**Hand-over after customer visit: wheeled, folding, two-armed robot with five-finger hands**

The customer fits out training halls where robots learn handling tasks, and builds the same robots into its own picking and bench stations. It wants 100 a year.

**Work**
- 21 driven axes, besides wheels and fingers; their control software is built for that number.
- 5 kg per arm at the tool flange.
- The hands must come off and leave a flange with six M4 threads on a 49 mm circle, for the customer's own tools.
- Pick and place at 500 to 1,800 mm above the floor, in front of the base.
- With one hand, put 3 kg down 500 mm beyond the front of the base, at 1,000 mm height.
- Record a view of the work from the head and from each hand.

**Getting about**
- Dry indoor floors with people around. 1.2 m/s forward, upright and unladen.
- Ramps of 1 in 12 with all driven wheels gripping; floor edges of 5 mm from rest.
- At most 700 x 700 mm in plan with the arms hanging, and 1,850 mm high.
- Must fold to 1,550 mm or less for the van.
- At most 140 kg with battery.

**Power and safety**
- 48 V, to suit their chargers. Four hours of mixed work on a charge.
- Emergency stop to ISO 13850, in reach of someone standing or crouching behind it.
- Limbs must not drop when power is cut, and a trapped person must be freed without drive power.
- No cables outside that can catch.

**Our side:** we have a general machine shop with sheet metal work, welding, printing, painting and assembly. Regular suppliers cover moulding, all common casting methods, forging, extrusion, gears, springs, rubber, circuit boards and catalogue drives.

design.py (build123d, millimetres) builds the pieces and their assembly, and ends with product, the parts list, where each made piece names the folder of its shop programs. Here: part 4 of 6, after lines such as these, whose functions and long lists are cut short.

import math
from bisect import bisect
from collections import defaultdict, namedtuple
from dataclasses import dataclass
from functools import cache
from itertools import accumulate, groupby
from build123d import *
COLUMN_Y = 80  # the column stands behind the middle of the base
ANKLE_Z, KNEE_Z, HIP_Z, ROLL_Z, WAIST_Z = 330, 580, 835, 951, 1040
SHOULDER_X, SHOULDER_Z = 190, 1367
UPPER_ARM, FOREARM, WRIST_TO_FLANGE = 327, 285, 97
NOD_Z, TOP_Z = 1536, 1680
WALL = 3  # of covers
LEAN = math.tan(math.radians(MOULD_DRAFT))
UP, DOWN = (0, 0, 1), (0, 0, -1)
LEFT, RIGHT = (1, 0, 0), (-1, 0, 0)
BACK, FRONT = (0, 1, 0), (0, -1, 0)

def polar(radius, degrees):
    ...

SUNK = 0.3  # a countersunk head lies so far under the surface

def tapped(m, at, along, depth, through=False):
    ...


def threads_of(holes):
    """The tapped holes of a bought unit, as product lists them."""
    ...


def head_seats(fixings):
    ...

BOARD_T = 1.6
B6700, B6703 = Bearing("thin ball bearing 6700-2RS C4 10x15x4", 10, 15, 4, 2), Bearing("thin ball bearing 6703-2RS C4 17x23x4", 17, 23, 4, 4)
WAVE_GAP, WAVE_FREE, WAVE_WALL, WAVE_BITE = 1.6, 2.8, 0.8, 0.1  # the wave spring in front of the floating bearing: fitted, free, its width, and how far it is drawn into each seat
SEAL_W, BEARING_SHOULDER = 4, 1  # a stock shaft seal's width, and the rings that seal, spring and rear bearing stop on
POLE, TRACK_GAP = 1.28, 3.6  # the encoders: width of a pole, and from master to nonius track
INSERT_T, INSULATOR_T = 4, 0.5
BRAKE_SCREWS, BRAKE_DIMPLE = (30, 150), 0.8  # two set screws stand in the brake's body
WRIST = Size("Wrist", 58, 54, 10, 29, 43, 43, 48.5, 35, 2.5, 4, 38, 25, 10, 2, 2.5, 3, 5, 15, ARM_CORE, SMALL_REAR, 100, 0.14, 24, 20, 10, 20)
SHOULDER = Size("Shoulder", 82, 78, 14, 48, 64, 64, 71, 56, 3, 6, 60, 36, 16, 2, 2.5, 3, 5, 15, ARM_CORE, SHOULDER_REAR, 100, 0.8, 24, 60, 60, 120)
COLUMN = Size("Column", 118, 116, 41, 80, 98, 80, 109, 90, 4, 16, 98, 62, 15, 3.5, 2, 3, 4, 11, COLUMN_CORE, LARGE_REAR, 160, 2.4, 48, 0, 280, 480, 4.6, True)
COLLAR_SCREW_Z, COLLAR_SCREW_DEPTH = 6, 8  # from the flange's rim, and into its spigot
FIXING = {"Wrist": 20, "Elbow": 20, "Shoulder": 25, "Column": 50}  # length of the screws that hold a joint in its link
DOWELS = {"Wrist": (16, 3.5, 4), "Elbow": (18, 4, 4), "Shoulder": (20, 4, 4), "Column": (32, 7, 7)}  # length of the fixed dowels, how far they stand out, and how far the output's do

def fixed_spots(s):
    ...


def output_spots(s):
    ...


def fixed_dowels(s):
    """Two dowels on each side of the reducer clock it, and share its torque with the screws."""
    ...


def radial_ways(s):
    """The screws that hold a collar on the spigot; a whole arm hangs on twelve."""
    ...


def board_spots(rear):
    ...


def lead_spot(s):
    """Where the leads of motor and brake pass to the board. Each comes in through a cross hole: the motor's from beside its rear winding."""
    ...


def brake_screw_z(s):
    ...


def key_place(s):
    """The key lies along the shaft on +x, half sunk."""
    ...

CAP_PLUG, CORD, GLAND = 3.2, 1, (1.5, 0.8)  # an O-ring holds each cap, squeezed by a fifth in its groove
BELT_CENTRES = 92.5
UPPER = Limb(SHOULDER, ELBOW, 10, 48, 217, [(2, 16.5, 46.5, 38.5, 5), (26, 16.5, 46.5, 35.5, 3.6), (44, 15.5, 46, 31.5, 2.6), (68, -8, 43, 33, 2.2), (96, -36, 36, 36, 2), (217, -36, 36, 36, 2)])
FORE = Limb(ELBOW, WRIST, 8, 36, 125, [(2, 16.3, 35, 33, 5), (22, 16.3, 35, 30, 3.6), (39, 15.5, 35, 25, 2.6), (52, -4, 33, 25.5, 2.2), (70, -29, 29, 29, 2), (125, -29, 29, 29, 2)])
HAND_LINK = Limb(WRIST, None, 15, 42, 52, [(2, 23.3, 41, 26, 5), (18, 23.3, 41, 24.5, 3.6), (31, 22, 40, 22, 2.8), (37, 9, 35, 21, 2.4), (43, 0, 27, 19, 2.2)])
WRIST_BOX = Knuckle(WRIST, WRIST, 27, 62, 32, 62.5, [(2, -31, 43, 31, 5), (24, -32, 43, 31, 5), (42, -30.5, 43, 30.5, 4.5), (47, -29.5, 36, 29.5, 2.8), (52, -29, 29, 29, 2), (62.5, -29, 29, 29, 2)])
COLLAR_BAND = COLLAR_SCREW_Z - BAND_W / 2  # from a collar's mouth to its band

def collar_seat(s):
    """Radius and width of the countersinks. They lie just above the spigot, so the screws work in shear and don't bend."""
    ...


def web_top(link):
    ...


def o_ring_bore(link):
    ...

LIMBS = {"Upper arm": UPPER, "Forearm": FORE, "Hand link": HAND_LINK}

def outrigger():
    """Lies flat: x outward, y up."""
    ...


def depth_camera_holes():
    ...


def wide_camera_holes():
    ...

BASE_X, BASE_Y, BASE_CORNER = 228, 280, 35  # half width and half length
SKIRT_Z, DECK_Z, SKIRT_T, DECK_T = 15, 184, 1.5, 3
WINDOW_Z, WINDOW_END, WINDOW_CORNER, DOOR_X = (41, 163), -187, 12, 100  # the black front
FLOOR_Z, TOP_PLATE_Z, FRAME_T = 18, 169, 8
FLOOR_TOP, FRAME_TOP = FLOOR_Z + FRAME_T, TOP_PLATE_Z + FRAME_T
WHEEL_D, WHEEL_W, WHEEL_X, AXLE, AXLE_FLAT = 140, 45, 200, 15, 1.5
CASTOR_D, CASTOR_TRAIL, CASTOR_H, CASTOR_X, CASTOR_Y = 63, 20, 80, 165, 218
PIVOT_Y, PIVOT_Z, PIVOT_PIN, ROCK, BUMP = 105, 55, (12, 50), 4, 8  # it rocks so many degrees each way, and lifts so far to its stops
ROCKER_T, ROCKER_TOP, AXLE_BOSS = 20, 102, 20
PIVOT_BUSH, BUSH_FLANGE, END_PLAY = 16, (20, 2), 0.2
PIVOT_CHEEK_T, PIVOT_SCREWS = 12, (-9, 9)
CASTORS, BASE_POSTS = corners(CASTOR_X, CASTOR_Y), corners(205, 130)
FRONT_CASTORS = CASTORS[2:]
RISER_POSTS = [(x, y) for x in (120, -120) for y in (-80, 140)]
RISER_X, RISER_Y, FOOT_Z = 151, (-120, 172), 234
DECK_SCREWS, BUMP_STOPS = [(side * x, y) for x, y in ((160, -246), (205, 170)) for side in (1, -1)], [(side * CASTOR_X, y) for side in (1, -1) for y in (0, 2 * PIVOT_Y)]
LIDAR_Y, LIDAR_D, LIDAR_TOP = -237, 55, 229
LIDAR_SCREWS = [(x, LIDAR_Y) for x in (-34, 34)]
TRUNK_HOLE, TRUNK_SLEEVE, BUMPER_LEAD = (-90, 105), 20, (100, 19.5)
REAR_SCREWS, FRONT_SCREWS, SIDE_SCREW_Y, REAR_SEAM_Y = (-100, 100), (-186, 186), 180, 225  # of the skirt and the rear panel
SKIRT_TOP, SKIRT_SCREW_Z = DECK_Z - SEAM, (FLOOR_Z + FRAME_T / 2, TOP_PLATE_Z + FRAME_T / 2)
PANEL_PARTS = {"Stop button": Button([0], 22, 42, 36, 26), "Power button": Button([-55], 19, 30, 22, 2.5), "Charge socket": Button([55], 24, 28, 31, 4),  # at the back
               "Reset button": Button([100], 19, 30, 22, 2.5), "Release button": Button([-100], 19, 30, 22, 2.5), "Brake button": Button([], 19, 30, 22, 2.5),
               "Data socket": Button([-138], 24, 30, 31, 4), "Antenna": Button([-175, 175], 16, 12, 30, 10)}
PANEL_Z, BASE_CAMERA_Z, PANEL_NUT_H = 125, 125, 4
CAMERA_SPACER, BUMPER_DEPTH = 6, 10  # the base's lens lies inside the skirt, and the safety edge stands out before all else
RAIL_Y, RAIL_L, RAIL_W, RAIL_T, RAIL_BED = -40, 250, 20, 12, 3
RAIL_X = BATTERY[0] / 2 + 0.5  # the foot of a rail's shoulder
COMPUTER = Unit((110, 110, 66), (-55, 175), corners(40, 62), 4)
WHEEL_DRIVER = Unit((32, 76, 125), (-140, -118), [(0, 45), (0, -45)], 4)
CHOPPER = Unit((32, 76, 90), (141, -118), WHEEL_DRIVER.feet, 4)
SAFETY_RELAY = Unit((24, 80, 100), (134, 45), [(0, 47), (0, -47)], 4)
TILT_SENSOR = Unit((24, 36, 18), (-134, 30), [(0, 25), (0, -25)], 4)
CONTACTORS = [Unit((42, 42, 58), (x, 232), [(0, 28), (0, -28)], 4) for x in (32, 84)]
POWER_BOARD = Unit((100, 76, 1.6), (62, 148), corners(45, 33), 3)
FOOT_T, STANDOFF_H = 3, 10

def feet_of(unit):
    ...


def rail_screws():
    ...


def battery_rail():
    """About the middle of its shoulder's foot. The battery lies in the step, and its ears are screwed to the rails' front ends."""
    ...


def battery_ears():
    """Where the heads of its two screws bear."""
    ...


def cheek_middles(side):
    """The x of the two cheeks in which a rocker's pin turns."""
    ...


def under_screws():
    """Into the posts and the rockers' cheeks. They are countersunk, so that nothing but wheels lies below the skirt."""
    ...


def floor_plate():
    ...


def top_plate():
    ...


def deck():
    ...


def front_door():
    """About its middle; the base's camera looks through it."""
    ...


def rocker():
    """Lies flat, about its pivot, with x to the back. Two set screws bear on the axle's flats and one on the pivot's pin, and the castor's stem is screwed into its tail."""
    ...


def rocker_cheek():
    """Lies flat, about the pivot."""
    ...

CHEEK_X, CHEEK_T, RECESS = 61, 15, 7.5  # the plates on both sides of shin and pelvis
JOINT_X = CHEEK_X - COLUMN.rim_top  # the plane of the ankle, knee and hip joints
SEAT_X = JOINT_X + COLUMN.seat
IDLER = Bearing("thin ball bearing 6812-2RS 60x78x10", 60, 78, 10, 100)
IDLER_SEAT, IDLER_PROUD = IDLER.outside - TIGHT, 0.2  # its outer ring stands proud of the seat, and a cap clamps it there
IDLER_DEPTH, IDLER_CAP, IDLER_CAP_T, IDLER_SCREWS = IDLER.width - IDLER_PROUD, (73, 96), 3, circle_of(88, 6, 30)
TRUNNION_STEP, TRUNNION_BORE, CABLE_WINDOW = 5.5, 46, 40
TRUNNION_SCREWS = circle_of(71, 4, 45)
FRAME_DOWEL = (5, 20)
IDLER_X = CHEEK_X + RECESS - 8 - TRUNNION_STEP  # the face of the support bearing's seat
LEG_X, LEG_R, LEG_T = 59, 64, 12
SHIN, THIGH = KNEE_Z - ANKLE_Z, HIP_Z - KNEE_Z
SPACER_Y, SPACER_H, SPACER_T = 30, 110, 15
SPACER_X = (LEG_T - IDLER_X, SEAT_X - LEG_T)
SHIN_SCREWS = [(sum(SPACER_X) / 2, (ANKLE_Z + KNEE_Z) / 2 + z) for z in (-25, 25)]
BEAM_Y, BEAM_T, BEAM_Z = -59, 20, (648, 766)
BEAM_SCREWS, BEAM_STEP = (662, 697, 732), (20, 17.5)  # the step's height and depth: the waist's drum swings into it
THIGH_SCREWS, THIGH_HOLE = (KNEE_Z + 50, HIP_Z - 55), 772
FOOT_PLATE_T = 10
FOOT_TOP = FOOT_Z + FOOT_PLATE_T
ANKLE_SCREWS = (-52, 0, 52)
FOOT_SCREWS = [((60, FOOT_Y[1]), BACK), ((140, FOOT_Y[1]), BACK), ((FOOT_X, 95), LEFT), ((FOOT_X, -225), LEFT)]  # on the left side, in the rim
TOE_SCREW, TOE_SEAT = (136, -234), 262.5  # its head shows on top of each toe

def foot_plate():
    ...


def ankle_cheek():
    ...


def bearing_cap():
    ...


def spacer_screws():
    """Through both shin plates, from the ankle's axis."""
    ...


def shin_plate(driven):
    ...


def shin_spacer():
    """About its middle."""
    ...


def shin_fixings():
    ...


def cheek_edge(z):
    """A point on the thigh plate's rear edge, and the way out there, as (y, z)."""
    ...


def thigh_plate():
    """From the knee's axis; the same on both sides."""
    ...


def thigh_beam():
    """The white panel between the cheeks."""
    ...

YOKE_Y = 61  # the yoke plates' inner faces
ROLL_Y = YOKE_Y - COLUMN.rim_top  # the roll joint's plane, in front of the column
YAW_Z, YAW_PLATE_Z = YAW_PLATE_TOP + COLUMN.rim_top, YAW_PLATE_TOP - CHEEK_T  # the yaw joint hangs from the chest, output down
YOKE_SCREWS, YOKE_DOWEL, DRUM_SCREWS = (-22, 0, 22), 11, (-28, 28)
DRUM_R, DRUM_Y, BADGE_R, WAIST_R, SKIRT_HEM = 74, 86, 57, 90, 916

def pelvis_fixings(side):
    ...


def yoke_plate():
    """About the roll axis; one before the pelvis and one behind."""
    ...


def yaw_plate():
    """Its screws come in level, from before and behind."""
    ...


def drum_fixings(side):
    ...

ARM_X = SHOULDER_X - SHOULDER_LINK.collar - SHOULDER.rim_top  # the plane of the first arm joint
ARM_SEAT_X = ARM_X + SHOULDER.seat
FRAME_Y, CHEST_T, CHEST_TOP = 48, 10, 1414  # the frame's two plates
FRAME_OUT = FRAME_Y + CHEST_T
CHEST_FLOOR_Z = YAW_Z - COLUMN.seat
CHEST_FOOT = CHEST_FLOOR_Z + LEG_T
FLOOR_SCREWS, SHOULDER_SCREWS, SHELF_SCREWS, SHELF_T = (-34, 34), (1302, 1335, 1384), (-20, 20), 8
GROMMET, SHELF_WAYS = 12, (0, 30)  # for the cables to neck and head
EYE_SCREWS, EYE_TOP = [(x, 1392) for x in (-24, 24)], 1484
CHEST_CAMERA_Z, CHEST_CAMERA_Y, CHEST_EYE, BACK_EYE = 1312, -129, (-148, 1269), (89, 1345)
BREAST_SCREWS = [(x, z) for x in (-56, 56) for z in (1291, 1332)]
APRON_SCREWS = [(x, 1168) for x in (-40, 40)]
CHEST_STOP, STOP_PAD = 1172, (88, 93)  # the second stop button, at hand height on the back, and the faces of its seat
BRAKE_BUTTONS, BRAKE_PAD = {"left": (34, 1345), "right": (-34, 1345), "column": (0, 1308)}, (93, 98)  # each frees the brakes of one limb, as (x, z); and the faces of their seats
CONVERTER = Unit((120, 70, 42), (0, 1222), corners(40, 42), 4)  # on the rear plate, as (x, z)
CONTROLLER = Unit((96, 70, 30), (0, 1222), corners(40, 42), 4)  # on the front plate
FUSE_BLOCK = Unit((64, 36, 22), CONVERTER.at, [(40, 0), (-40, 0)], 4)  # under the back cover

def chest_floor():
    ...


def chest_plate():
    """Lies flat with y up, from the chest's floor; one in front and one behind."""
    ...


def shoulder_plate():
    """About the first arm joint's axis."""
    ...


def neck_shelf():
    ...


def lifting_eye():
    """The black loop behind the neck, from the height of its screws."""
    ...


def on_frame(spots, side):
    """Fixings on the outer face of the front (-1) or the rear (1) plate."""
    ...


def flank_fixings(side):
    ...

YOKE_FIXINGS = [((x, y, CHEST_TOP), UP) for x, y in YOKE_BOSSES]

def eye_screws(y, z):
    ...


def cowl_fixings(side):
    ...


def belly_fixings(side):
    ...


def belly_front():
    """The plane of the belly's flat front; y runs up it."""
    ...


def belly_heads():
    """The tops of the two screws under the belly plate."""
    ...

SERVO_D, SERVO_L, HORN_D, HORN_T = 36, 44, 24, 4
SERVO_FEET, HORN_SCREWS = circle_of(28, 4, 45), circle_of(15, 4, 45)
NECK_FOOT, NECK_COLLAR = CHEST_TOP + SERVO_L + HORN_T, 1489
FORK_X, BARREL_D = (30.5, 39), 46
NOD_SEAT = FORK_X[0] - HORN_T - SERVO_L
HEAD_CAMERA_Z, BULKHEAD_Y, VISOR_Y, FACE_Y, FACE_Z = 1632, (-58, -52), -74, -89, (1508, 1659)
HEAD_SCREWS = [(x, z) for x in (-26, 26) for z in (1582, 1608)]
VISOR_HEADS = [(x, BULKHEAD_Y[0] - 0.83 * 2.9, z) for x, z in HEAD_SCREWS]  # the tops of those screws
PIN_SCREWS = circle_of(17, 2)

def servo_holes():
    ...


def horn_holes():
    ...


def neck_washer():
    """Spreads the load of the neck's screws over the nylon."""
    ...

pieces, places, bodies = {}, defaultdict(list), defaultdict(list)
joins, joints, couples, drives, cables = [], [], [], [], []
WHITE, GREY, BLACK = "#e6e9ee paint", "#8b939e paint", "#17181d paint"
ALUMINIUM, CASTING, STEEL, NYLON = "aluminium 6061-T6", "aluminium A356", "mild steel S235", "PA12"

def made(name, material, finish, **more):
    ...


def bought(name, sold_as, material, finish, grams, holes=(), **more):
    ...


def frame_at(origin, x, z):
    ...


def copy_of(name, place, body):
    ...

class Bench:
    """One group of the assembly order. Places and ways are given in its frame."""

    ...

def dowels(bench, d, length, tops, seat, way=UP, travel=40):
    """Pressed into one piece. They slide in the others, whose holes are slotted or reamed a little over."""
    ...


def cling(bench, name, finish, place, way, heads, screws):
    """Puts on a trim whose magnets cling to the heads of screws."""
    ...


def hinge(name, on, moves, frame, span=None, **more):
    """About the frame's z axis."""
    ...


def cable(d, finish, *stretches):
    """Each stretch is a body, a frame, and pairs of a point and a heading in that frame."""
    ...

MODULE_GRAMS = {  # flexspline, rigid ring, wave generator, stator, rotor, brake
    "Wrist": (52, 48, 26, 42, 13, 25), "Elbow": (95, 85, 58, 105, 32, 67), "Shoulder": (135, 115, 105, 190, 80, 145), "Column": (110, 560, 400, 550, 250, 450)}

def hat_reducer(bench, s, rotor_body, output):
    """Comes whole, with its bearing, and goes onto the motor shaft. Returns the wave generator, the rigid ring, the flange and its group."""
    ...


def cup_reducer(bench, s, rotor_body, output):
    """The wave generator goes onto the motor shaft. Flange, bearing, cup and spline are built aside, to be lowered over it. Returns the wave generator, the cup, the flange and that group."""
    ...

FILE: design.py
def joint_module(name, s, frame, fixed, output):
    """Builds one joint on its own bench. Stator and rotor are bonded for good, and the encoder rings with a compound that a puller breaks, so brake and reducer can be changed.
    Returns the bench, its motor and its gearing."""
    rotor_body, core, rear = f"{name} rotor", s.core, s.rear
    *_, g_stator, g_rotor, g_brake = MODULE_GRAMS[s.name]
    motor = f"frameless torque motor, {s.stator} across, stack {s.stack}, {s.volts} V, {s.motor_nm} N m"
    brake = f"spring-applied brake {rear.brake} x {rear.brake_length}, {s.volts} V, {rear.brake_nm} N m, with sliding disc and hub"
    bench = Bench(f"{name} joint", fixed, frame)
    housing, (length, past_seat, _) = bench.put(made(f"{s.name} motor housing", ALUMINIUM, "aluminium")), DOWELS[s.name]
    dowels(bench, s.m, length, at_height(fixed_dowels(s), s.seat - past_seat + length), housing)
    rear_inner, rear_outer = bench.put_bearing(core.main, rotor_body, fixed, Pos(0, 0, s.wall_foot), DOWN)
    stator = bench.put(bought(f"{s.name} stator", motor, "electrical steel M270-35A", "copper", g_stator))

    spindle = Bench(f"{name} spindle", rotor_body, frame)
    shaft = spindle.put(made(f"{s.name} motor shaft", "aluminium 7075-T6", "aluminium"))
    spindle.put(bought(f"{core.name} key", f"parallel key DIN 6885 A {core.key[0]}x{core.key[0]}x{core.key[1]}", "steel C45", "steel", 0.008 * core.key[0] ** 2 * core.key[1]),
                key_place(s).location, LEFT, 20)
    rotor = spindle.put(bought(f"{s.name} rotor", motor, "steel C45", "blackened steel", g_rotor), way=DOWN)
    bench.put_group(spindle)
    front_inner, _ = bench.put_bearing(core.main, rotor_body, fixed, Pos(0, 0, s.hub_foot), UP, 60)  # its outer ring floats in the front plate
    bench.put(bought(f"{core.name} wave washer", f"crest-to-crest wave spring for a bore of {core.main.outside}, {WAVE_FREE} free, 30 N at {WAVE_GAP}", "spring steel", "steel", 0.4, flexible=True),
              Pos(0, 0, s.wave_foot), travel=60)

    wall = Bench(f"{name} front wall", fixed, frame)
    plate = wall.put(made(f"{s.name} front plate", ALUMINIUM, "aluminium"))
    seal = wall.put(bought(f"{core.name} shaft seal", f"radial shaft seal {core.seal[0]}x{core.seal[1]}x{SEAL_W}", "rubber FKM", "black rubber", 2), Pos(0, 0, s.seal_foot), UP, 30)
    bench.put_group(wall)

    hub = bench.on(rotor_body).put(bought(f"{core.name} brake hub", f"brake hub with two flats, bore {core.main.bore} with a flat", "steel C45", "steel", 0.17 * core.main.bore), Pos(0, 0, s.wall_foot), DOWN, 40)
    bench.put_unit([(bought(f"{rear.name} brake", brake, "steel C45", "blackened steel", 0.85 * g_brake), fixed),
                    (bought(f"{rear.name} brake disc", brake, "steel C45", "steel", 0.15 * g_brake), rotor_body)], way=DOWN, travel=40)
    for angle in BRAKE_SCREWS:
        bench.screws("M3x5", [(*polar(rear.brake / 2 - BRAKE_DIMPLE + 5, angle), brake_screw_z(s))], (*polar(1, angle), 0), "Set screw", 20)
    wave, driven, flange, head = (cup_reducer if s.cup else hat_reducer)(bench, s, rotor_body, output)
    tube = bench.on(output).put(made(f"{s.name} cable tube", "aluminium 7075-T6", "aluminium"), travel=130)
    nose_inner, nose_outer = bench.put_bearing(core.small, output, rotor_body, Pos(0, 0, s.nose_foot), UP, 50)
    tail_inner, tail_outer = bench.put_bearing(core.small, output, rotor_body, Pos(0, 0, s.shaft_foot), DOWN, 30)
    bench.put_group(head, travel=80 if s.cup else 40)
    insert = bench.on(output).put(bought(f"{core.name} cable insert", f"slit two-hole cable grommet insert for a {core.small.bore} mm hole", "rubber EPDM", "black rubber", 0.5), Pos(0, 0, s.tube_top + 1), travel=20)
    motor_magnet = bench.on(rotor_body).put(bought(f"{core.name} motor encoder disc", f"magnetic encoder ring on a steel cup, {core.poles[1]} pole pairs of {POLE}", "steel C45", "dark grey plastic", 0.25 * core.main.bore),
                                            Pos(0, 0, s.shaft_foot), DOWN, 20)
    output_magnet = bench.on(output).put(bought(f"{core.name} output encoder ring", f"magnetic nonius encoder ring on a steel hub, {core.poles[0]} pole pairs of {POLE}", "steel C45", "dark grey plastic", 0.4 * core.small.bore),
                                         Pos(0, 0, s.shaft_foot), DOWN, 20)
    bench.put(made(f"{rear.name} board insulator", "PET", "white plastic"), Pos(0, 0, s.housing_foot - INSULATOR_T), DOWN, 20)
    bench.put(made(f"{rear.name} driver board", "FR4", "green"), Pos(0, 0, s.board_foot), DOWN, 20)
    bench.screws(f"M{rear.m}x{6 if rear.m == 2 else 8}", at_height(board_spots(rear), s.board_foot), DOWN)

    joins.extend([a, b, "glue"] for a, b in [(stator, housing), (rotor, shaft), (motor_magnet, shaft), (output_magnet, tube)])
    joins.extend([a, b, "press"] for a, b in [(rear_outer, housing), (rear_inner, shaft), (front_inner, shaft), (seal, plate), (hub, shaft), (wave, shaft), (nose_inner, tube), (nose_outer, wave),
                                              (tail_inner, tube), (tail_outer, shaft), (flange, tube), (insert, flange)])
    hinge(rotor_body, fixed, rotor_body, frame)
    cable(rear.leads - 0.3, PLUS, (fixed, frame, *[((*lead_spot(s), z), DOWN) for z in (s.wall_top + 0.4, s.board_foot)]))
    cable(1.2, PLUS, (fixed, frame, *[((0, -d / 2, brake_screw_z(s)), FRONT) for d in (rear.brake, rear.screws)]))
    return bench, [stator, rotor], [wave, driven]


def fit_joint(bench, name, s, frame, fixed, output, span, speed, sense=1, screwed=False, on=None):
    """Builds a joint, slides it into the link on the bench and screws it down. sense turns the axis round; screwed closes the flange with its own screws."""
    module, motor, gearing = joint_module(name, s, frame, fixed, output)
    if screwed:
        module.on(output).screws(f"M{s.m}x20", at_height(output_spots(s), s.land))
    here = bench.on(fixed, frame)
    here.put_group(module, UP, 120)
    here.screws(f"M{s.m}x{FIXING[s.name]}", at_height(fixed_spots(s), s.ring_top), travel=70)
    axis = frame if sense > 0 else frame * Rot(180, 0, 0)
    hinge(name, *(on or (fixed, output)), axis, span)
    couples.append({"follows": f"{name} rotor", "drive": name, "ratio": (-s.ratio if s.cup else s.ratio + 1) * sense * (-1 if on else 1), "between": gearing, "unit": True})
    if speed:
        drives.append({"joint": name, "by": motor, "rated": s.rated, "peak": s.peak, "speed": speed, "brake": True})
    return motor


def placed(name, piece):
    return [place * piece for place in places[name]]


BENCH_COLUMN = Pos(0, COLUMN_Y, 0)
ROLL_FRAME, YAW_FRAME = BENCH_COLUMN * frame_at((0, -ROLL_Y, ROLL_Z), LEFT, FRONT), BENCH_COLUMN * frame_at((0, 0, YAW_Z), LEFT, DOWN)
SIDES = {1: "left", -1: "right"}
PLATES = {"Floor plate": floor_plate, "Top plate": top_plate, "Deck": deck, "Front door": front_door, "Foot plate": foot_plate, "Ankle cheek": ankle_cheek,
          "Shin drive plate": lambda: shin_plate(True), "Shin idler plate": lambda: shin_plate(False), "Shin spacer": shin_spacer, "Thigh plate": thigh_plate, "Neck washer": neck_washer,
          "Yoke plate": yoke_plate, "Yaw plate": yaw_plate, "Chest floor": chest_floor, "Chest plate": chest_plate, "Shoulder plate": shoulder_plate, "Neck shelf": neck_shelf,
          "Lifting eye": lifting_eye, "Camera outrigger": outrigger, "Battery rail": battery_rail, "Thigh beam": thigh_beam, "Bearing cap": bearing_cap,
          "Rocker": rocker, "Rocker cheek": rocker_cheek}
SHEET = "aluminium 5052-H32"
ARM_BODIES = ("shoulder", "upper arm", "elbow knuckle", "forearm", "wrist box", "wrist barrel", "hand")
stops, tools, rolling = [], [], []


def at_height(spots, z):
    return [(x, y, z) for x, y in spots]


def cover(bench, name, finish, way, fixings, place=Location(), material=NYLON):
    """Puts a cover on, and its screws into the frame. Returns the screws."""
    bench.put(made(name, material, finish), place, way, 150)
    return screw_on(bench, fixings)


def screw_on(bench, fixings):
    return [screw for out in dict.fromkeys(way for _, way in fixings) for screw in bench.screws("M3x8", head_seats([f for f in fixings if f[1] == out]), out, travel=130)]


def wide_camera():
    return bought("Wide camera", "wide-angle camera module 130 degrees, USB 5 V 1 W", "ABS", "black plastic", 14, wide_camera_holes())


def depth_camera():
    return bought("Depth camera", "stereo depth camera 90 x 25 x 25, USB 3, 5 V 3 W", "aluminium 6061-T6", "black plastic", 72, depth_camera_holes())


def panel_part(bench, name, sold_as, finish, grams, place, wall):
    """A button or socket and its nut, in a panel that looks back."""
    _, bore, depth, _, _ = PANEL_PARTS[name]
    thread = lambda male, start, end: [{"male": male, "d": bore, "pitch": 1, "from": [0, 0, start], "to": [0, 0, end]}]
    bench.put(bought(name, sold_as, "PA6", finish, grams, threads=thread(True, 0, -depth)), place, BACK, 60)
    bench.put(bought(f"Panel nut M{bore}", f"panel nut M{bore} x 1", "brass C360", "steel", 6, threads=thread(False, 0, PANEL_NUT_H)), place * Pos(0, 0, -wall - PANEL_NUT_H), FRONT, 60)


STOP_BUTTON = ("Stop button", "emergency stop button 22 mm, latching, two break contacts, 48 V 6 A", "#c0281e plastic", 60)


def fit_castor(bench, spot, body):
    """Screws a castor into what is above it."""
    k = len(places["Castor stem"]) + 1
    castor, fork, wheel = f"swivel castor {CASTOR_D} mm, 120 kg, with M10 stem", f"castor {k} fork", f"castor {k} wheel"
    axle = Pos(*spot, 0) * frame_at((0, CASTOR_TRAIL, CASTOR_D / 2), UP, LEFT)
    parts = [copy_of(bought("Castor stem", castor, STEEL, "zinc steel", 80, threads=[{"male": True, "d": 10, "pitch": 1.5, "from": [0, 0, CASTOR_H], "to": [0, 0, CASTOR_H + 18]}]), Pos(*spot, 0), body),
             copy_of(bought("Castor fork", castor, STEEL, "zinc steel", 120), Pos(*spot, 0), fork), copy_of(bought("Castor wheel", castor, "PA6", "dark grey plastic", 80), axle, wheel)]
    bench.step(parts, DOWN, 40)
    hinge(fork, body, fork, Pos(*spot, CASTOR_H - 8))
    hinge(wheel, fork, wheel, axle)
    rolling.append([wheel, parts[2]])


def build_rocker(robot, side, word):
    """The rocker with its drive wheel, its castor and the cheeks of its pivot. Returns the rocker."""
    body, wheel, x, axle_z = f"{word} rocker", f"{word} wheel", side * CASTOR_X, WHEEL_D / 2
    on_pivot = lambda at, way=LEFT: frame_at((at, PIVOT_Y, PIVOT_Z), BACK, way)
    unit = Bench(f"{word} wheel unit", body)
    beam = unit.put(made("Rocker", STEEL, "zinc steel"), on_pivot(x - ROCKER_T / 2))
    dowels(unit, *PIVOT_PIN, [(x + PIVOT_PIN[1] / 2, PIVOT_Y, PIVOT_Z)], beam, LEFT, 60)
    unit.screws("M8x12", [(x, PIVOT_Y, PIVOT_Z - PIVOT_PIN[0] / 2 - 12)], DOWN, "Set screw")
    hub, servo = frame_at((side * WHEEL_X, 0, axle_z), FRONT if side > 0 else DOWN, (side, 0, 0)), "hub servo motor 140 x 45, 48 V 250 W, with encoder and a spring-applied brake of 6 N m"
    motor = unit.on(frame=hub).put_unit([(bought("Wheel stator", servo, "steel C45", "steel", 1300), body), (bought("Wheel", servo, "aluminium 6061-T6", "black rubber", 1500), wheel)])
    for way in (FRONT, DOWN):
        unit.screws("M8x12", [Vector(x, 0, axle_z) + Vector(way) * (AXLE / 2 - AXLE_FLAT + 12)], way, "Set screw")
    fit_castor(unit, (x, CASTOR_Y), body)
    for middle, out in zip(cheek_middles(side), (-1, 1)):
        cheek = Bench(f"{word} rocker cheek {out + 2}", "base")
        plate = cheek.put(made("Rocker cheek", STEEL, "zinc steel"), on_pivot(middle - PIVOT_CHEEK_T / 2))
        bush = bought("Pivot bush", f"flanged sintered bronze bush {PIVOT_PIN[0]}x{PIVOT_BUSH}x{PIVOT_CHEEK_T + BUSH_FLANGE[1]}", "sintered bronze", "bronze", 10)
        joins.append([cheek.put(bush, on_pivot(middle - out * PIVOT_CHEEK_T / 2, (out, 0, 0)), (-out, 0, 0), 30), plate, "press"])
        unit.put_group(cheek, (out, 0, 0), 30)
    robot.put_group(unit, travel=160)
    hinge(body, "base", body, on_pivot(x), (-ROCK, ROCK), holds_by="load")
    hinge(wheel, body, wheel, frame_at((side * WHEEL_X, 0, axle_z), UP, LEFT))
    drives.append({"joint": wheel, "by": motor, "rated": 8, "peak": 22, "speed": 1230, "brake": True})
    rolling.append([wheel, motor[1]])
    return beam


def build_base(robot):
    robot.put(made("Floor plate", STEEL, BLACK), Pos(0, 0, FLOOR_Z))
    robot.put_all(made("Battery rail", ALUMINIUM, "aluminium"), [frame_at((side * RAIL_X, RAIL_Y, FLOOR_TOP), (0, side, 0), UP) for side in SIDES])
    robot.screws("M5x20", at_height(rail_screws(), FLOOR_TOP + RAIL_T))
    for name, units, sold_as, case, finish, grams in (
            ("Computer", [COMPUTER], "embedded computer 48 V 60 W with two-antenna Wi-Fi 6, CAN FD, three Ethernet ports with PoE, USB 3 and switch inputs", ALUMINIUM, "dark grey paint", 1100),
            ("Wheel driver", [WHEEL_DRIVER], "two-channel hub servo driver 48 V 2 x 15 A, CAN, with inputs for a safety edge and for brake release", ALUMINIUM, "black paint", 450),
            ("Brake chopper", [CHOPPER], "brake chopper with resistor, on at 56 V, 100 W mean and 1500 W peak", ALUMINIUM, "black paint", 350),
            ("Safety relay", [SAFETY_RELAY], "safety relay 48 V, two channels, monitored manual reset, one instant and two delayed make contacts", "PA6", "#e8c21a plastic", 200),
            ("Tilt sensor", [TILT_SENSOR], "two-axis tilt sensor with gyroscopes, USB 5 V 0.5 W", ALUMINIUM, "black paint", 40),
            ("Contactor", CONTACTORS, "DC contactor 100 A, 48 V coil with suppressor, mirror contact", "PA6", "black plastic", 190)):
        robot.put_all(bought(name, sold_as, case, finish, grams), [Pos(*unit.at, FLOOR_TOP) for unit in units], travel=150)
        robot.screws("M4x10", [spot for unit in units for spot in at_height(feet_of(unit), FLOOR_TOP + FOOT_T)], travel=150)
    stud = {"male": True, "d": 3, "pitch": 0.5, "from": [0, 0, 0], "to": [0, 0, -6]}
    robot.put_all(bought("Standoff", "hexagon standoff M3 x 10, male and female", "brass C360", "brass", 2, threads=[stud, *threads_of([tapped(3, (0, 0, STANDOFF_H), DOWN, 6)])]),
                  [Pos(*spot, FLOOR_TOP) for spot in feet_of(POWER_BOARD)], travel=150)
    robot.put(made("Power board", "FR4", "green"), Pos(*POWER_BOARD.at, FLOOR_TOP + STANDOFF_H), travel=150)
    robot.screws("M3x6", at_height(feet_of(POWER_BOARD), FLOOR_TOP + STANDOFF_H + BOARD_T), travel=150)
    robot.put_all(made("Base post", STEEL, "zinc steel"), [Pos(*spot, FLOOR_TOP) for spot in BASE_POSTS], travel=150)
    rockers = [build_rocker(robot, side, word) for side, word in SIDES.items()]
    robot.screws("M6x20", at_height(under_screws(), FLOOR_Z + SUNK), DOWN, "Countersunk screw")

    roof = Bench("roof", "base")
    top = roof.put(made("Top plate", STEEL, BLACK), Pos(0, 0, TOP_PLATE_Z))
    sleeve_ = bought("Trunk sleeve", f"flanged cable sleeve for a {TRUNK_SLEEVE} mm hole, {FOOT_TOP - TOP_PLATE_Z} long", "rubber EPDM", "black rubber", 7)
    joins.append([roof.put(sleeve_, Pos(*TRUNK_HOLE, TOP_PLATE_Z), DOWN), top, "press"])
    roof.put_all(made("Riser post", ALUMINIUM, "aluminium"), [Pos(*spot, FRAME_TOP) for spot in RISER_POSTS])
    roof.screws("M8x25", at_height(RISER_POSTS, TOP_PLATE_Z), DOWN)
    roof.put_all(made("Castor post", STEEL, "zinc steel"), [Pos(*spot, CASTOR_H) for spot in FRONT_CASTORS], DOWN)
    roof.screws("M8x25", at_height(FRONT_CASTORS, FRAME_TOP), kind="Button screw")
    buffers = iter(roof.put_all(made("Bump stop", ALUMINIUM, "aluminium"), [Pos(*spot, ROCKER_TOP + BUMP) for spot in BUMP_STOPS], DOWN))
    roof.screws("M6x20", at_height(BUMP_STOPS, FRAME_TOP))
    stops.extend({"joint": f"{word} rocker", "at": angle, "between": [beam, next(buffers)]} for word, beam in zip(SIDES.values(), rockers) for angle in (-ROCK, ROCK))
    for spot in FRONT_CASTORS:
        fit_castor(roof, spot, "base")
    robot.put_group(roof, travel=200)
    robot.screws("M6x20", at_height(BASE_POSTS, FRAME_TOP), travel=70)
    robot.put(bought("Lidar", "lidar 40 m, 12 V 6 W, Ethernet", "ABS", "black plastic", 260), Pos(0, LIDAR_Y, FRAME_TOP))
    robot.screws("M4x10", at_height(LIDAR_SCREWS, FRAME_TOP + 2), travel=70)
    robot.put_all(bought("Deck spacer", "spacer sleeve 4.3 x 10 x 7", "PA6", "black plastic", 1), [Pos(*spot, FRAME_TOP) for spot in DECK_SCREWS])
    robot.put(made("Deck", SHEET, "#1b1e2b paint"), Pos(0, 0, DECK_Z))
    robot.screws("M4x16", at_height(DECK_SCREWS, DECK_Z + DECK_T), kind="Button screw", travel=70)
    robot.put(made("Riser", NYLON, BLACK))


def close_base(robot):
    battery = "lithium battery 48 V 40 Ah with management system, protection, thermistor, 60 A fuse and shrouded 50 A socket"
    robot.put(bought("Battery", battery, "ABS", "#2b4f8f plastic", 14500), way=FRONT, travel=420)
    robot.screws("M5x12", battery_ears(), FRONT, travel=130)
    shroud, middle, inside = Bench("skirt", "base"), sum(WINDOW_Z) / 2, SKIRT_T - BASE_Y
    skirt = shroud.put(made("Skirt", "steel DC01", WHITE))
    panels = [shroud.put(made("Corner panel", SHEET, "#23273a paint"), Pos(0, 0, middle) * Rot(0, turn, 0), (-side, 1, 0), 40) for side, turn in ((1, 0), (-1, 180))]
    panels.append(shroud.put(made("Front door", SHEET, "#23273a paint"), frame_at((0, inside + SKIRT_T, middle), LEFT, FRONT), BACK, 40))
    eye = [(0, inside, BASE_CAMERA_Z + z) for z in (-11.5, 11.5)]
    shroud.put_all(bought("Camera spacer", f"spacer sleeve 2.2 x 4 x {CAMERA_SPACER}", "PA6", "black plastic", 0.1), [frame_at((x, y + SKIRT_T, z), LEFT, BACK) for x, y, z in eye], BACK, 40)
    shroud.put(wide_camera(), Pos(0, inside + SKIRT_T + CAMERA_SPACER, BASE_CAMERA_Z), BACK, 40)
    shroud.screws("M2x12", eye, FRONT)
    joins.extend([panel, skirt, "glue"] for panel in panels)
    joins.append([shroud.put(bought("Bumper", "safety edge 356 long, 10 deep, normally closed", "rubber EPDM", "black rubber", 20), Pos(0, -BASE_Y, SKIRT_Z + 0.5), FRONT, 20), skirt, "glue"])
    robot.put_group(shroud, FRONT, 2 * BASE_Y)
    robot.screws("M4x8", [(x, -BASE_Y, SKIRT_SCREW_Z[0]) for x in FRONT_SCREWS], FRONT, "Button screw")
    for side in SIDES:
        robot.screws("M4x8", [(side * BASE_X, SIDE_SCREW_Y, z) for z in SKIRT_SCREW_Z], (side, 0, 0), "Button screw")
    rear = Bench("rear panel", "base")
    rear.put(made("Rear panel", "steel DC01", WHITE))
    for part in (STOP_BUTTON, ("Power button", "latching push button 19 mm, 48 V 5 A", "steel", 25), ("Charge socket", "panel charge socket 24 mm, 60 V 25 A", "black plastic", 35),
                 ("Reset button", "momentary push button 19 mm, blue, 48 V 5 A", "#2b5fb0 plastic", 25), ("Release button", "latching push button 19 mm, 48 V 5 A", "steel", 25),
                 ("Data socket", "panel Ethernet socket 24 mm, with cap", "black plastic", 25), ("Antenna", "Wi-Fi puck antenna 2.4 and 5 GHz for a metal panel, M16, with coaxial lead", "black plastic", 25)):
        for x in PANEL_PARTS[part[0]].xs:
            panel_part(rear, *part, frame_at((x, BASE_Y, PANEL_Z), LEFT, BACK), SKIRT_T)
    robot.put_group(rear, BACK)
    robot.screws("M4x8", [(x, BASE_Y, z) for x in REAR_SCREWS for z in SKIRT_SCREW_Z], BACK, "Button screw")


def pitch_frame(z):
    """Of the ankle, knee or hip joint."""
    return BENCH_COLUMN * frame_at((JOINT_X, 0, z), BACK, LEFT)


def cheek_frame(side, z):
    """A cheek plate's top, with its recess, looks inward."""
    return frame_at((side * (CHEEK_X + CHEEK_T), 0, z), (0, -side, 0), (-side, 0, 0))


def fit_trunnion(bench, place, seat, link, other):
    """A support bearing, its cap and its hollow trunnion; place is the trunnion's."""
    here, face = bench.on(other, bench.frame * place), 8 + TRUNNION_STEP - IDLER_PROUD
    _, outer = here.put_bearing(IDLER, other, link, Pos(0, 0, face), DOWN, 40)
    here.on(link).put(made("Bearing cap", STEEL, "zinc steel"), Pos(0, 0, face - IDLER_CAP_T), DOWN, 40)
    here.on(link).screws("M3x10", at_height(IDLER_SCREWS, face - IDLER_CAP_T), DOWN, "Button screw")
    here.put(made("Trunnion", ALUMINIUM, "aluminium"), way=DOWN, travel=40)
    joins.append([outer, seat, "press"])


def bolt_cheek(bench, place, y, driven):
    """The screws through a cheek, into a joint's output or into a trunnion."""
    size, spots = ("M4x30", output_spots(COLUMN)) if driven else ("M5x16", TRUNNION_SCREWS)
    bench.on(frame=bench.frame * place).screws(size, [(a, y + b, 0) for a, b in spots], DOWN, travel=60)


def build_leg(robot):
    leg = Bench("lower leg", "shin", BENCH_COLUMN)
    middle, web_x = (ANKLE_Z + KNEE_Z) / 2, sum(SPACER_X) / 2
    leg.put(made("Shin drive plate", ALUMINIUM, "aluminium"), frame_at((SEAT_X - LEG_T, 0, ANKLE_Z), BACK, LEFT))
    for side in (-1, 1):
        seats = [(side * (SPACER_Y + SPACER_T / 2), ANKLE_Z + y) for a, y in spacer_screws() if a > 0]
        spacer = leg.put(made("Shin spacer", ALUMINIUM, "aluminium"), frame_at((web_x, side * SPACER_Y, middle), (-side, 0, 0), (0, side, 0)), (0, side, 0))
        dowels(leg, *FRAME_DOWEL, [(SEAT_X, seats[0][0], middle)], spacer, LEFT)
        leg.screws("M6x25", [(SEAT_X, y, z) for y, z in seats], LEFT, travel=70)
        if side < 0:
            idler = leg.put(made("Shin idler plate", ALUMINIUM, "aluminium"), frame_at((LEG_T - IDLER_X, 0, ANKLE_Z), FRONT, RIGHT), RIGHT)
        dowels(leg, *FRAME_DOWEL, [(-IDLER_X, seats[0][0], middle)], spacer, RIGHT)
        leg.screws("M6x20", [(6.5 - IDLER_X, y, z) for y, z in seats], RIGHT)
        if side < 0:
            fit_joint(leg, "ankle", COLUMN, pitch_frame(ANKLE_Z), "shin", "base", (0, 90), 30, on=("base", "shin"))
            fit_joint(leg, "knee", COLUMN, pitch_frame(KNEE_Z), "shin", "thigh", (0, 150), 30, sense=-1)
            leg.put(made("Shin front cover", "ABS", WHITE), way=FRONT)
            leg.screws("2.9x25", [(x, -SPACER_Y, z) for x, z in SHIN_SCREWS], BACK, "Tapping screw", 100)
    cover(leg, "Shin back cover", WHITE, BACK, shin_fixings(), material="ABS")
    for z, other in ((ANKLE_Z, "base"), (KNEE_Z, "thigh")):
        fit_trunnion(leg, frame_at((-CHEEK_X - RECESS, 0, z), BACK, LEFT), idler, "shin", other)
    foot = leg.on("base")
    for side in SIDES:
        foot.put(made("Ankle cheek", ALUMINIUM, WHITE), cheek_frame(side, ANKLE_Z), (side, 0, 0))
        bolt_cheek(foot, cheek_frame(side, ANKLE_Z), 0, side > 0)
    foot.put(made("Foot plate", ALUMINIUM, WHITE), Pos(0, 0, FOOT_Z), DOWN)
    foot.screws("M8x25", [(side * (CHEEK_X + CHEEK_T / 2), y, FOOT_Z) for side in SIDES for y in ANKLE_SCREWS], DOWN)
    robot.put_group(leg)
    robot.screws("M8x25", at_height(RISER_POSTS, FOOT_TOP))
    column = robot.on("base", BENCH_COLUMN)
    for side, word in SIDES.items():
        column.put(made(f"Foot cover {word}", "ABS", WHITE), way=[(0, 0, 12), (side * 200, 0, 0)])
        for (x, y), (u, v, _) in FOOT_SCREWS:
            out = LEAN * FOOT_PLATE_T / 2
            column.screws("M3x8", [(side * (x + u * out), y + v * out, FOOT_Z + FOOT_PLATE_T / 2)], (side * u, v, 0), "Button screw")
        column.screws("M3x25", [(side * TOE_SCREW[0], TOE_SCREW[1], TOE_SEAT)])

    pelvis = Bench("pelvis", "pelvis", BENCH_COLUMN)
    pelvis_block = pelvis.put(made("Pelvis block", ALUMINIUM, "aluminium"))
    fit_joint(pelvis, "hip", COLUMN, pitch_frame(HIP_Z), "pelvis", "thigh", (0, 90), 30, on=("thigh", "pelvis"))
    fit_joint(pelvis, "waist roll", COLUMN, ROLL_FRAME, "pelvis", "waist", (-20, 20), 30)
    fit_trunnion(pelvis, frame_at((-CHEEK_X - RECESS, 0, HIP_Z), BACK, LEFT), pelvis_block, "pelvis", "thigh")
    fit_trunnion(pelvis, frame_at((0, YOKE_Y + RECESS, ROLL_Z), LEFT, FRONT), pelvis_block, "pelvis", "waist")
    for side in (-1, 1):
        cover(pelvis, "Pelvis cover", WHITE, (0, side, 0), pelvis_fixings(side), Rot(0, 0, 90 + 90 * side))
    thigh = column.on("thigh")
    for side, word in SIDES.items():
        plate = cheek_frame(side, KNEE_Z)
        thigh.put(made("Thigh plate", ALUMINIUM, WHITE), plate, (side, 0, 0), 200)
        if side > 0:
            thigh.put(made("Thigh beam", ALUMINIUM, WHITE), frame_at((0, BEAM_Y + BEAM_T, KNEE_Z), LEFT, FRONT), FRONT)
            thigh.put_group(pelvis, RIGHT, 200)
        for y in (0, THIGH):
            bolt_cheek(thigh, plate, y, side > 0)
        thigh.screws("M6x30", [(side * (CHEEK_X + CHEEK_T), BEAM_Y + BEAM_T / 2, z) for z in BEAM_SCREWS], (side, 0, 0))
        thigh.put(made(f"Thigh cover {word}", "ABS", WHITE), way=(side, 0, 0), travel=200)
        edge, out = [cheek_edge(z) for z in THIGH_SCREWS], WALL + LEAN * CHEEK_T / 2
        thigh.screws("M3x8", [(side * (CHEEK_X + CHEEK_T / 2), y + out * way[0], z + out * way[1]) for (y, z), way in edge], (0, *edge[0][1]), "Button screw")
    waist = column.on("waist")
    for side in (-1, 1):
        plate = frame_at((0, side * (YOKE_Y + CHEEK_T), ROLL_Z), (side, 0, 0), (0, -side, 0))
        waist.put(made("Yoke plate", ALUMINIUM, BLACK), plate, (0, side, 0))
        bolt_cheek(waist, plate, 0, side < 0)


def on_plate(y, way):
    """The frame of a box on a chest plate."""
    return frame_at((0, y, CONVERTER.at[1]), (-way[1], 0, 0), way)


def arm_frame(side):
    return BENCH_COLUMN * frame_at((side * ARM_X, 0, SHOULDER_Z), FRONT, (side, 0, 0))


def servo_unit(bench, name, place, on, moves, way, span):
    sold_as = "geared servo joint 36 x 48, hollow, 24 V 3 N m, CAN, with absolute encoder"
    parts = bench.put_unit([(bought("Neck servo", sold_as, ALUMINIUM, "black anodised aluminium", 130, servo_holes()), on), (bought("Neck servo output", sold_as, "steel C45", "steel", 25, horn_holes()), moves)], place, way)
    hinge(name, on, moves, bench.frame * place * Pos(0, 0, SERVO_L), span)
    drives.append({"joint": name, "by": parts, "rated": 3, "peak": 6, "speed": 90})


def build_chest(robot):
    chest = Bench("chest frame", "chest", BENCH_COLUMN)
    chest.put(made("Chest floor", ALUMINIUM, "aluminium"), frame_at((0, 0, CHEST_FOOT), LEFT, DOWN))
    for side, unit, name, sold_as, grams in ((1, CONVERTER, "Converter", "two-way DC converter 48 V to 24 V, 40 A, 55 A peak", 750), (-1, CONTROLLER, "Arm controller", "two-arm controller 20 W, fed by PoE, with CAN FD, USB 3, two GMSL2 camera inputs and two 24 V servo ports", 280)):
        wall = Bench(f"{name} wall".lower(), "chest", BENCH_COLUMN)
        wall.put(made("Chest plate", ALUMINIUM, "aluminium"), frame_at((0, side * FRAME_Y, CHEST_FOOT), (-side, 0, 0), (0, side, 0)))
        face = FRAME_Y if side > 0 else -FRAME_OUT
        wall.put(bought(name, sold_as, ALUMINIUM, "dark grey paint", grams), on_plate(face, FRONT), FRONT)
        wall.screws("M4x10", [(x, face - FOOT_T, z) for x, z in feet_of(unit)], FRONT, travel=60)
        if side > 0:
            wall.put(bought("Fuse block", "blade fuse block 32 V, three ways: 20 A, 20 A and 5 A", "PA6", "black plastic", 60), on_plate(FRAME_OUT, BACK), BACK)
            wall.screws("M4x10", [(x, FRAME_OUT + FOOT_T, z) for x, z in feet_of(FUSE_BLOCK)], BACK)
        chest.put_group(wall, (0, side, 0))
        chest.screws("M5x25", [(x, side * (FRAME_Y + CHEST_T / 2), CHEST_FLOOR_Z) for x in FLOOR_SCREWS], DOWN)
    for side in SIDES:
        chest.put(made("Shoulder plate", ALUMINIUM, "aluminium"), frame_at((side * (ARM_SEAT_X - CHEST_T), 0, SHOULDER_Z), (0, side, 0), (side, 0, 0)), (side, 0, 0))
    shelf = Bench("neck shelf", "chest", BENCH_COLUMN)
    plate = shelf.put(made("Neck shelf", ALUMINIUM, "aluminium"), Pos(0, 0, CHEST_TOP - SHELF_T))
    grommets = shelf.put_all(bought("Neck grommet", f"push-in cable grommet for a {GROMMET} mm hole", "rubber EPDM", "black rubber", 0.5), [Pos(0, y, CHEST_TOP - SHELF_T) for y in SHELF_WAYS], DOWN, 20)
    joins.extend([grommet, plate, "press"] for grommet in grommets)
    servo_unit(shelf, "neck yaw", Pos(0, 0, CHEST_TOP), "chest", "neck", UP, (-90, 90))
    shelf.screws("M2.5x12", at_height(SERVO_FEET, CHEST_TOP - SHELF_T), DOWN)
    chest.put_group(shelf)
    for side in (1, -1):
        spots = [(x * (ARM_SEAT_X - CHEST_T / 2), side * FRAME_OUT, z) for x in SIDES for z in SHOULDER_SCREWS]
        chest.screws("M5x20", [spot for spot in spots if spot[2] < 1380], (0, side, 0), "Button screw")
        chest.screws("M5x16", [spot for spot in spots if spot[2] > 1380], (0, side, 0), "Button screw")
        chest.screws("M4x20", [(x, side * FRAME_OUT, CHEST_TOP - SHELF_T / 2) for x in SHELF_SCREWS], (0, side, 0), "Button screw")
    chest.put(made("Lifting eye", ALUMINIUM, BLACK), frame_at((0, FRAME_OUT, EYE_SCREWS[0][1]), RIGHT, BACK), BACK)
    chest.screws("M6x16", [(x, FRAME_OUT + SHELF_T, z) for x, z in EYE_SCREWS], BACK)
    fit_joint(chest, "waist yaw", COLUMN, YAW_FRAME, "chest", "waist", (-90, 90), 60, sense=-1, on=("waist", "chest"))
    yaw = chest.on("waist").put(made("Yaw plate", ALUMINIUM, BLACK), Pos(0, 0, YAW_PLATE_Z), DOWN)
    bolt_cheek(chest.on("waist"), Pos(0, 0, YAW_PLATE_Z), 0, True)
    for side, word in SIDES.items():
        fit_joint(chest, f"{word} shoulder swing", SHOULDER, arm_frame(side), "chest", f"{word} shoulder", (-178, 178), 180, sense=-side, screwed=True)
        fit_plug(chest, arm_plugs(side, word)[-1], BACK)
        cover(chest, "Shoulder cowl", BLACK, (side, 0, 0), cowl_fixings(side), Rot(0, 0, 90 - 90 * side))
    column = robot.on("waist", BENCH_COLUMN)
    column.put_group(chest)
    for side in (1, -1):
        y, z = side * (YOKE_Y + CHEEK_T), YAW_PLATE_Z + CHEEK_T / 2
        dowels(column, *FRAME_DOWEL, [(side * YOKE_DOWEL, y, z)], yaw, (0, side, 0))
        column.screws("M6x25", [(x, y, z) for x in YOKE_SCREWS], (0, side, 0), travel=100)
    for side in (-1, 1):
        screws = cover(column, "Waist cover", WHITE, (0, side, 0), drum_fixings(side), Rot(0, 0, 90 + 90 * side), "ABS")
        heads = [(x, y + side * 3, z) for x, y, z in head_seats(drum_fixings(side))]
        cling(column, "Waist disc", WHITE, frame_at((0, side * (DRUM_Y - 1), ROLL_Z), LEFT, (0, side, 0)), (0, side, 0), heads, screws)
    trunk_ = column.on("chest")
    screws = [cover(trunk_, f"Belly {word}", GREY, (side, 0, 0), belly_fixings(side))[-1] for side, word in SIDES.items()]
    cling(trunk_, "Belly plate", WHITE, belly_front().location, FRONT, belly_heads(), screws)
    for side, word in SIDES.items():
        trunk_.put(made(f"Flank {word}", NYLON, "#a3abb6 paint"), way=(side, 0, 0), travel=150)
        screw_on(trunk_, flank_fixings(side))

def close_chest(robot):
    chest = robot.on("chest", BENCH_COLUMN)
    for side, name, eye in ((-1, "Chest front", CHEST_EYE), (1, "Chest back", BACK_EYE)):
        shell, inward = Bench(name.lower(), "chest", BENCH_COLUMN), (0, -side, 0)
        shell.put(made(name, NYLON, WHITE))
        if side < 0:
            shell.put(depth_camera(), Pos(0, CHEST_CAMERA_Y, CHEST_CAMERA_Z), [(0, 0, -18), (0, 160, 0)])
            shell.screws("M3x8", [(x, CHEST_CAMERA_Y + WALL, CHEST_CAMERA_Z) for x in (-22.5, 22.5)], BACK)
        else:
            panel_part(shell, *STOP_BUTTON, frame_at((0, STOP_PAD[1], CHEST_STOP), LEFT, BACK), STOP_PAD[1] - STOP_PAD[0])
            for x, z in BRAKE_BUTTONS.values():
                panel_part(shell, "Brake button", "momentary push button 19 mm, flush, 48 V 5 A", "steel", 25, frame_at((x, BRAKE_PAD[1], z), LEFT, BACK), BRAKE_PAD[1] - BRAKE_PAD[0])
        shell.put(wide_camera(), Pos(0, *eye) * Rot(0, 0, 90 + 90 * side), inward)
        shell.screws("2.2x9.5", eye_screws(eye[0] - 4 * side, eye[1]), inward, "Tapping screw")
        chest.put_group(shell, (0, side, 0), 200)
        screw_on(chest, on_frame(BREAST_SCREWS + APRON_SCREWS * (side > 0), side))
    cover(chest, "Chest apron", WHITE, FRONT, on_frame(APRON_SCREWS, -1))
    cover(chest, "Yoke", BLACK, UP, YOKE_FIXINGS, material="ABS")


def build_head(robot):
    neck = robot.on("neck", BENCH_COLUMN)
    bracket = neck.put(made("Neck", NYLON, BLACK))
    neck.put(made("Neck washer", ALUMINIUM, "aluminium"), Pos(0, 0, NECK_FOOT + 6), travel=110)
    neck.screws("M2.5x12", at_height(HORN_SCREWS, NECK_FOOT + 8), travel=110)
    servo_unit(neck, "neck pitch", frame_at((NOD_SEAT, 0, NOD_Z), BACK, LEFT), "neck", "head", LEFT, (-35, 35))
    neck.screws("M2.5x10", [(NOD_SEAT - 5, y, NOD_Z + z) for y, z in SERVO_FEET], RIGHT)
    _, outer = neck.put_bearing(B6700, "head", "neck", frame_at((0.5 - FORK_X[0], 0, NOD_Z), BACK, LEFT), RIGHT, 40)
    head = neck.on("head")
    head.put(made("Skull", NYLON, BLACK))
    head.put(made("Horn washer", ALUMINIUM, "aluminium"), frame_at((FORK_X[1], 0, NOD_Z), BACK, LEFT), LEFT)
    head.screws("M2.5x16", [(FORK_X[1] + 2, y, NOD_Z + z) for y, z in HORN_SCREWS], LEFT, "Button screw")
    head.put(made("Neck pin", ALUMINIUM, "aluminium"), frame_at((-FORK_X[1], 0, NOD_Z), BACK, RIGHT), RIGHT)
    head.screws("2.2x9.5", [(-FORK_X[1] - 2, y, NOD_Z + z) for y, z in PIN_SCREWS], RIGHT, "Tapping screw")
    face = Bench("face", "head", BENCH_COLUMN)
    face.put(made("Face frame", NYLON, WHITE))
    face.put(depth_camera(), Pos(0, BULKHEAD_Y[0], HEAD_CAMERA_Z), FRONT)
    face.screws("M3x10", [(x, BULKHEAD_Y[1], HEAD_CAMERA_Z) for x in (-22.5, 22.5)], BACK)
    face.put(bought("Camera plug", "USB-C plug of a USB 3 lead whose other plug is 4.5 across", "PVC", "black plastic", 3), Pos(0, BULKHEAD_Y[0], HEAD_CAMERA_Z), BACK, 30)
    head.put_group(face, FRONT, 150)
    screws = head.screws("2.9x13", [(x, BULKHEAD_Y[0], z) for x, z in HEAD_SCREWS], FRONT, "Tapping screw")
    cling(head, "Visor", "#0e0f13 paint", Location(), FRONT, VISOR_HEADS, screws)
    joins.append([outer, bracket, "glue"])


def band(bench, s, link, place, name=None):
    copy = copy_of(made(name or f"{s.name} band", "silicone", "black rubber"), bench.frame * place, bench.body)
    bench.steps.append({"put": [copy], "in_place": "opened"})  # it is stretched and rolled into its seat, and grips by its own pull
    joins.append([copy, link, "press"])


def collar_screws(bench, s, link):
    """In the frame of the joint whose spigot they go into; at the shoulder they come in past the flank. The band then hides them."""
    seat, sink = collar_seat(s)
    r = seat - (sink - 2.24 * s.m) / 2
    for x, y in radial_ways(s):
        path = [(18 * x, 18 * y, 0), (30 * x, 30 * y, 12)] * (s is SHOULDER)
        bench.screws("M2.5x8" if s is WRIST else "M3x10", [(x * r, y * r, s.rim_top + COLLAR_SCREW_Z)], (x, y, 0), "Countersunk screw", 60, path)
    band(bench, s, link, Pos(0, 0, s.rim_top + COLLAR_BAND))


def arm_frames(side):
    """Of the seven links, and of the seven joint modules."""
    out, elbow_z = (side, 0, 0), SHOULDER_Z - UPPER_ARM
    wrist_z = elbow_z - FOREARM
    link = lambda z, x, y: BENCH_COLUMN * frame_at((side * SHOULDER_X, 0, z), x, Vector(x).cross(Vector(y)))
    links = [link(SHOULDER_Z, (-side, 0, 0), FRONT), link(SHOULDER_Z, DOWN, FRONT), link(elbow_z, UP, out), link(elbow_z, DOWN, out),
             link(wrist_z + BELT_CENTRES, UP, out), link(wrist_z, out, FRONT), link(wrist_z, DOWN, FRONT)]
    bend = lambda frame, plane: frame * frame_at((0, plane, 0), LEFT, BACK)
    roll = lambda z: BENCH_COLUMN * frame_at((side * SHOULDER_X, 0, z), out, DOWN)
    return links, [arm_frame(side), bend(links[1], UPPER.plane), roll(SHOULDER_Z - UPPER.length), bend(links[3], FORE.plane), roll(elbow_z - FORE.length), bend(links[4], WRIST_BOX.plane), bend(links[6], HAND_LINK.plane)]


def fit_limb(bench, name, cap):
    """In the limb's frame: onto its flange, then its screws and its cap."""
    link = LIMBS[name]
    copy = bench.put(made(name, CASTING, WHITE), way=BACK, travel=120)
    bench.screws(f"M{link.driver.m}x25", [(x, web_top(link), z) for x, z in output_spots(link.driver)], BACK, travel=60)
    lid = Bench(f"{bench.body} cap", bench.body, bench.frame * frame_at((0, link.face, 0), LEFT, BACK))
    plug = lid.put(made(cap, "acetal (POM)", "black plastic"))
    pieces.setdefault(f"{cap} O-ring", {"bought": f"ORING {o_ring_bore(link)}x{CORD}"})
    o_ring = copy_of(f"{cap} O-ring", lid.frame * Pos(0, 0, -CAP_PLUG / 2), bench.body)
    lid.steps.append({"put": [o_ring], "in_place": "opened"})  # it is stretched over the plug
    bench.put_group(lid, BACK, 20)
    joins.extend([[o_ring, plug, "press"], [o_ring, copy, "press"]])
    return copy
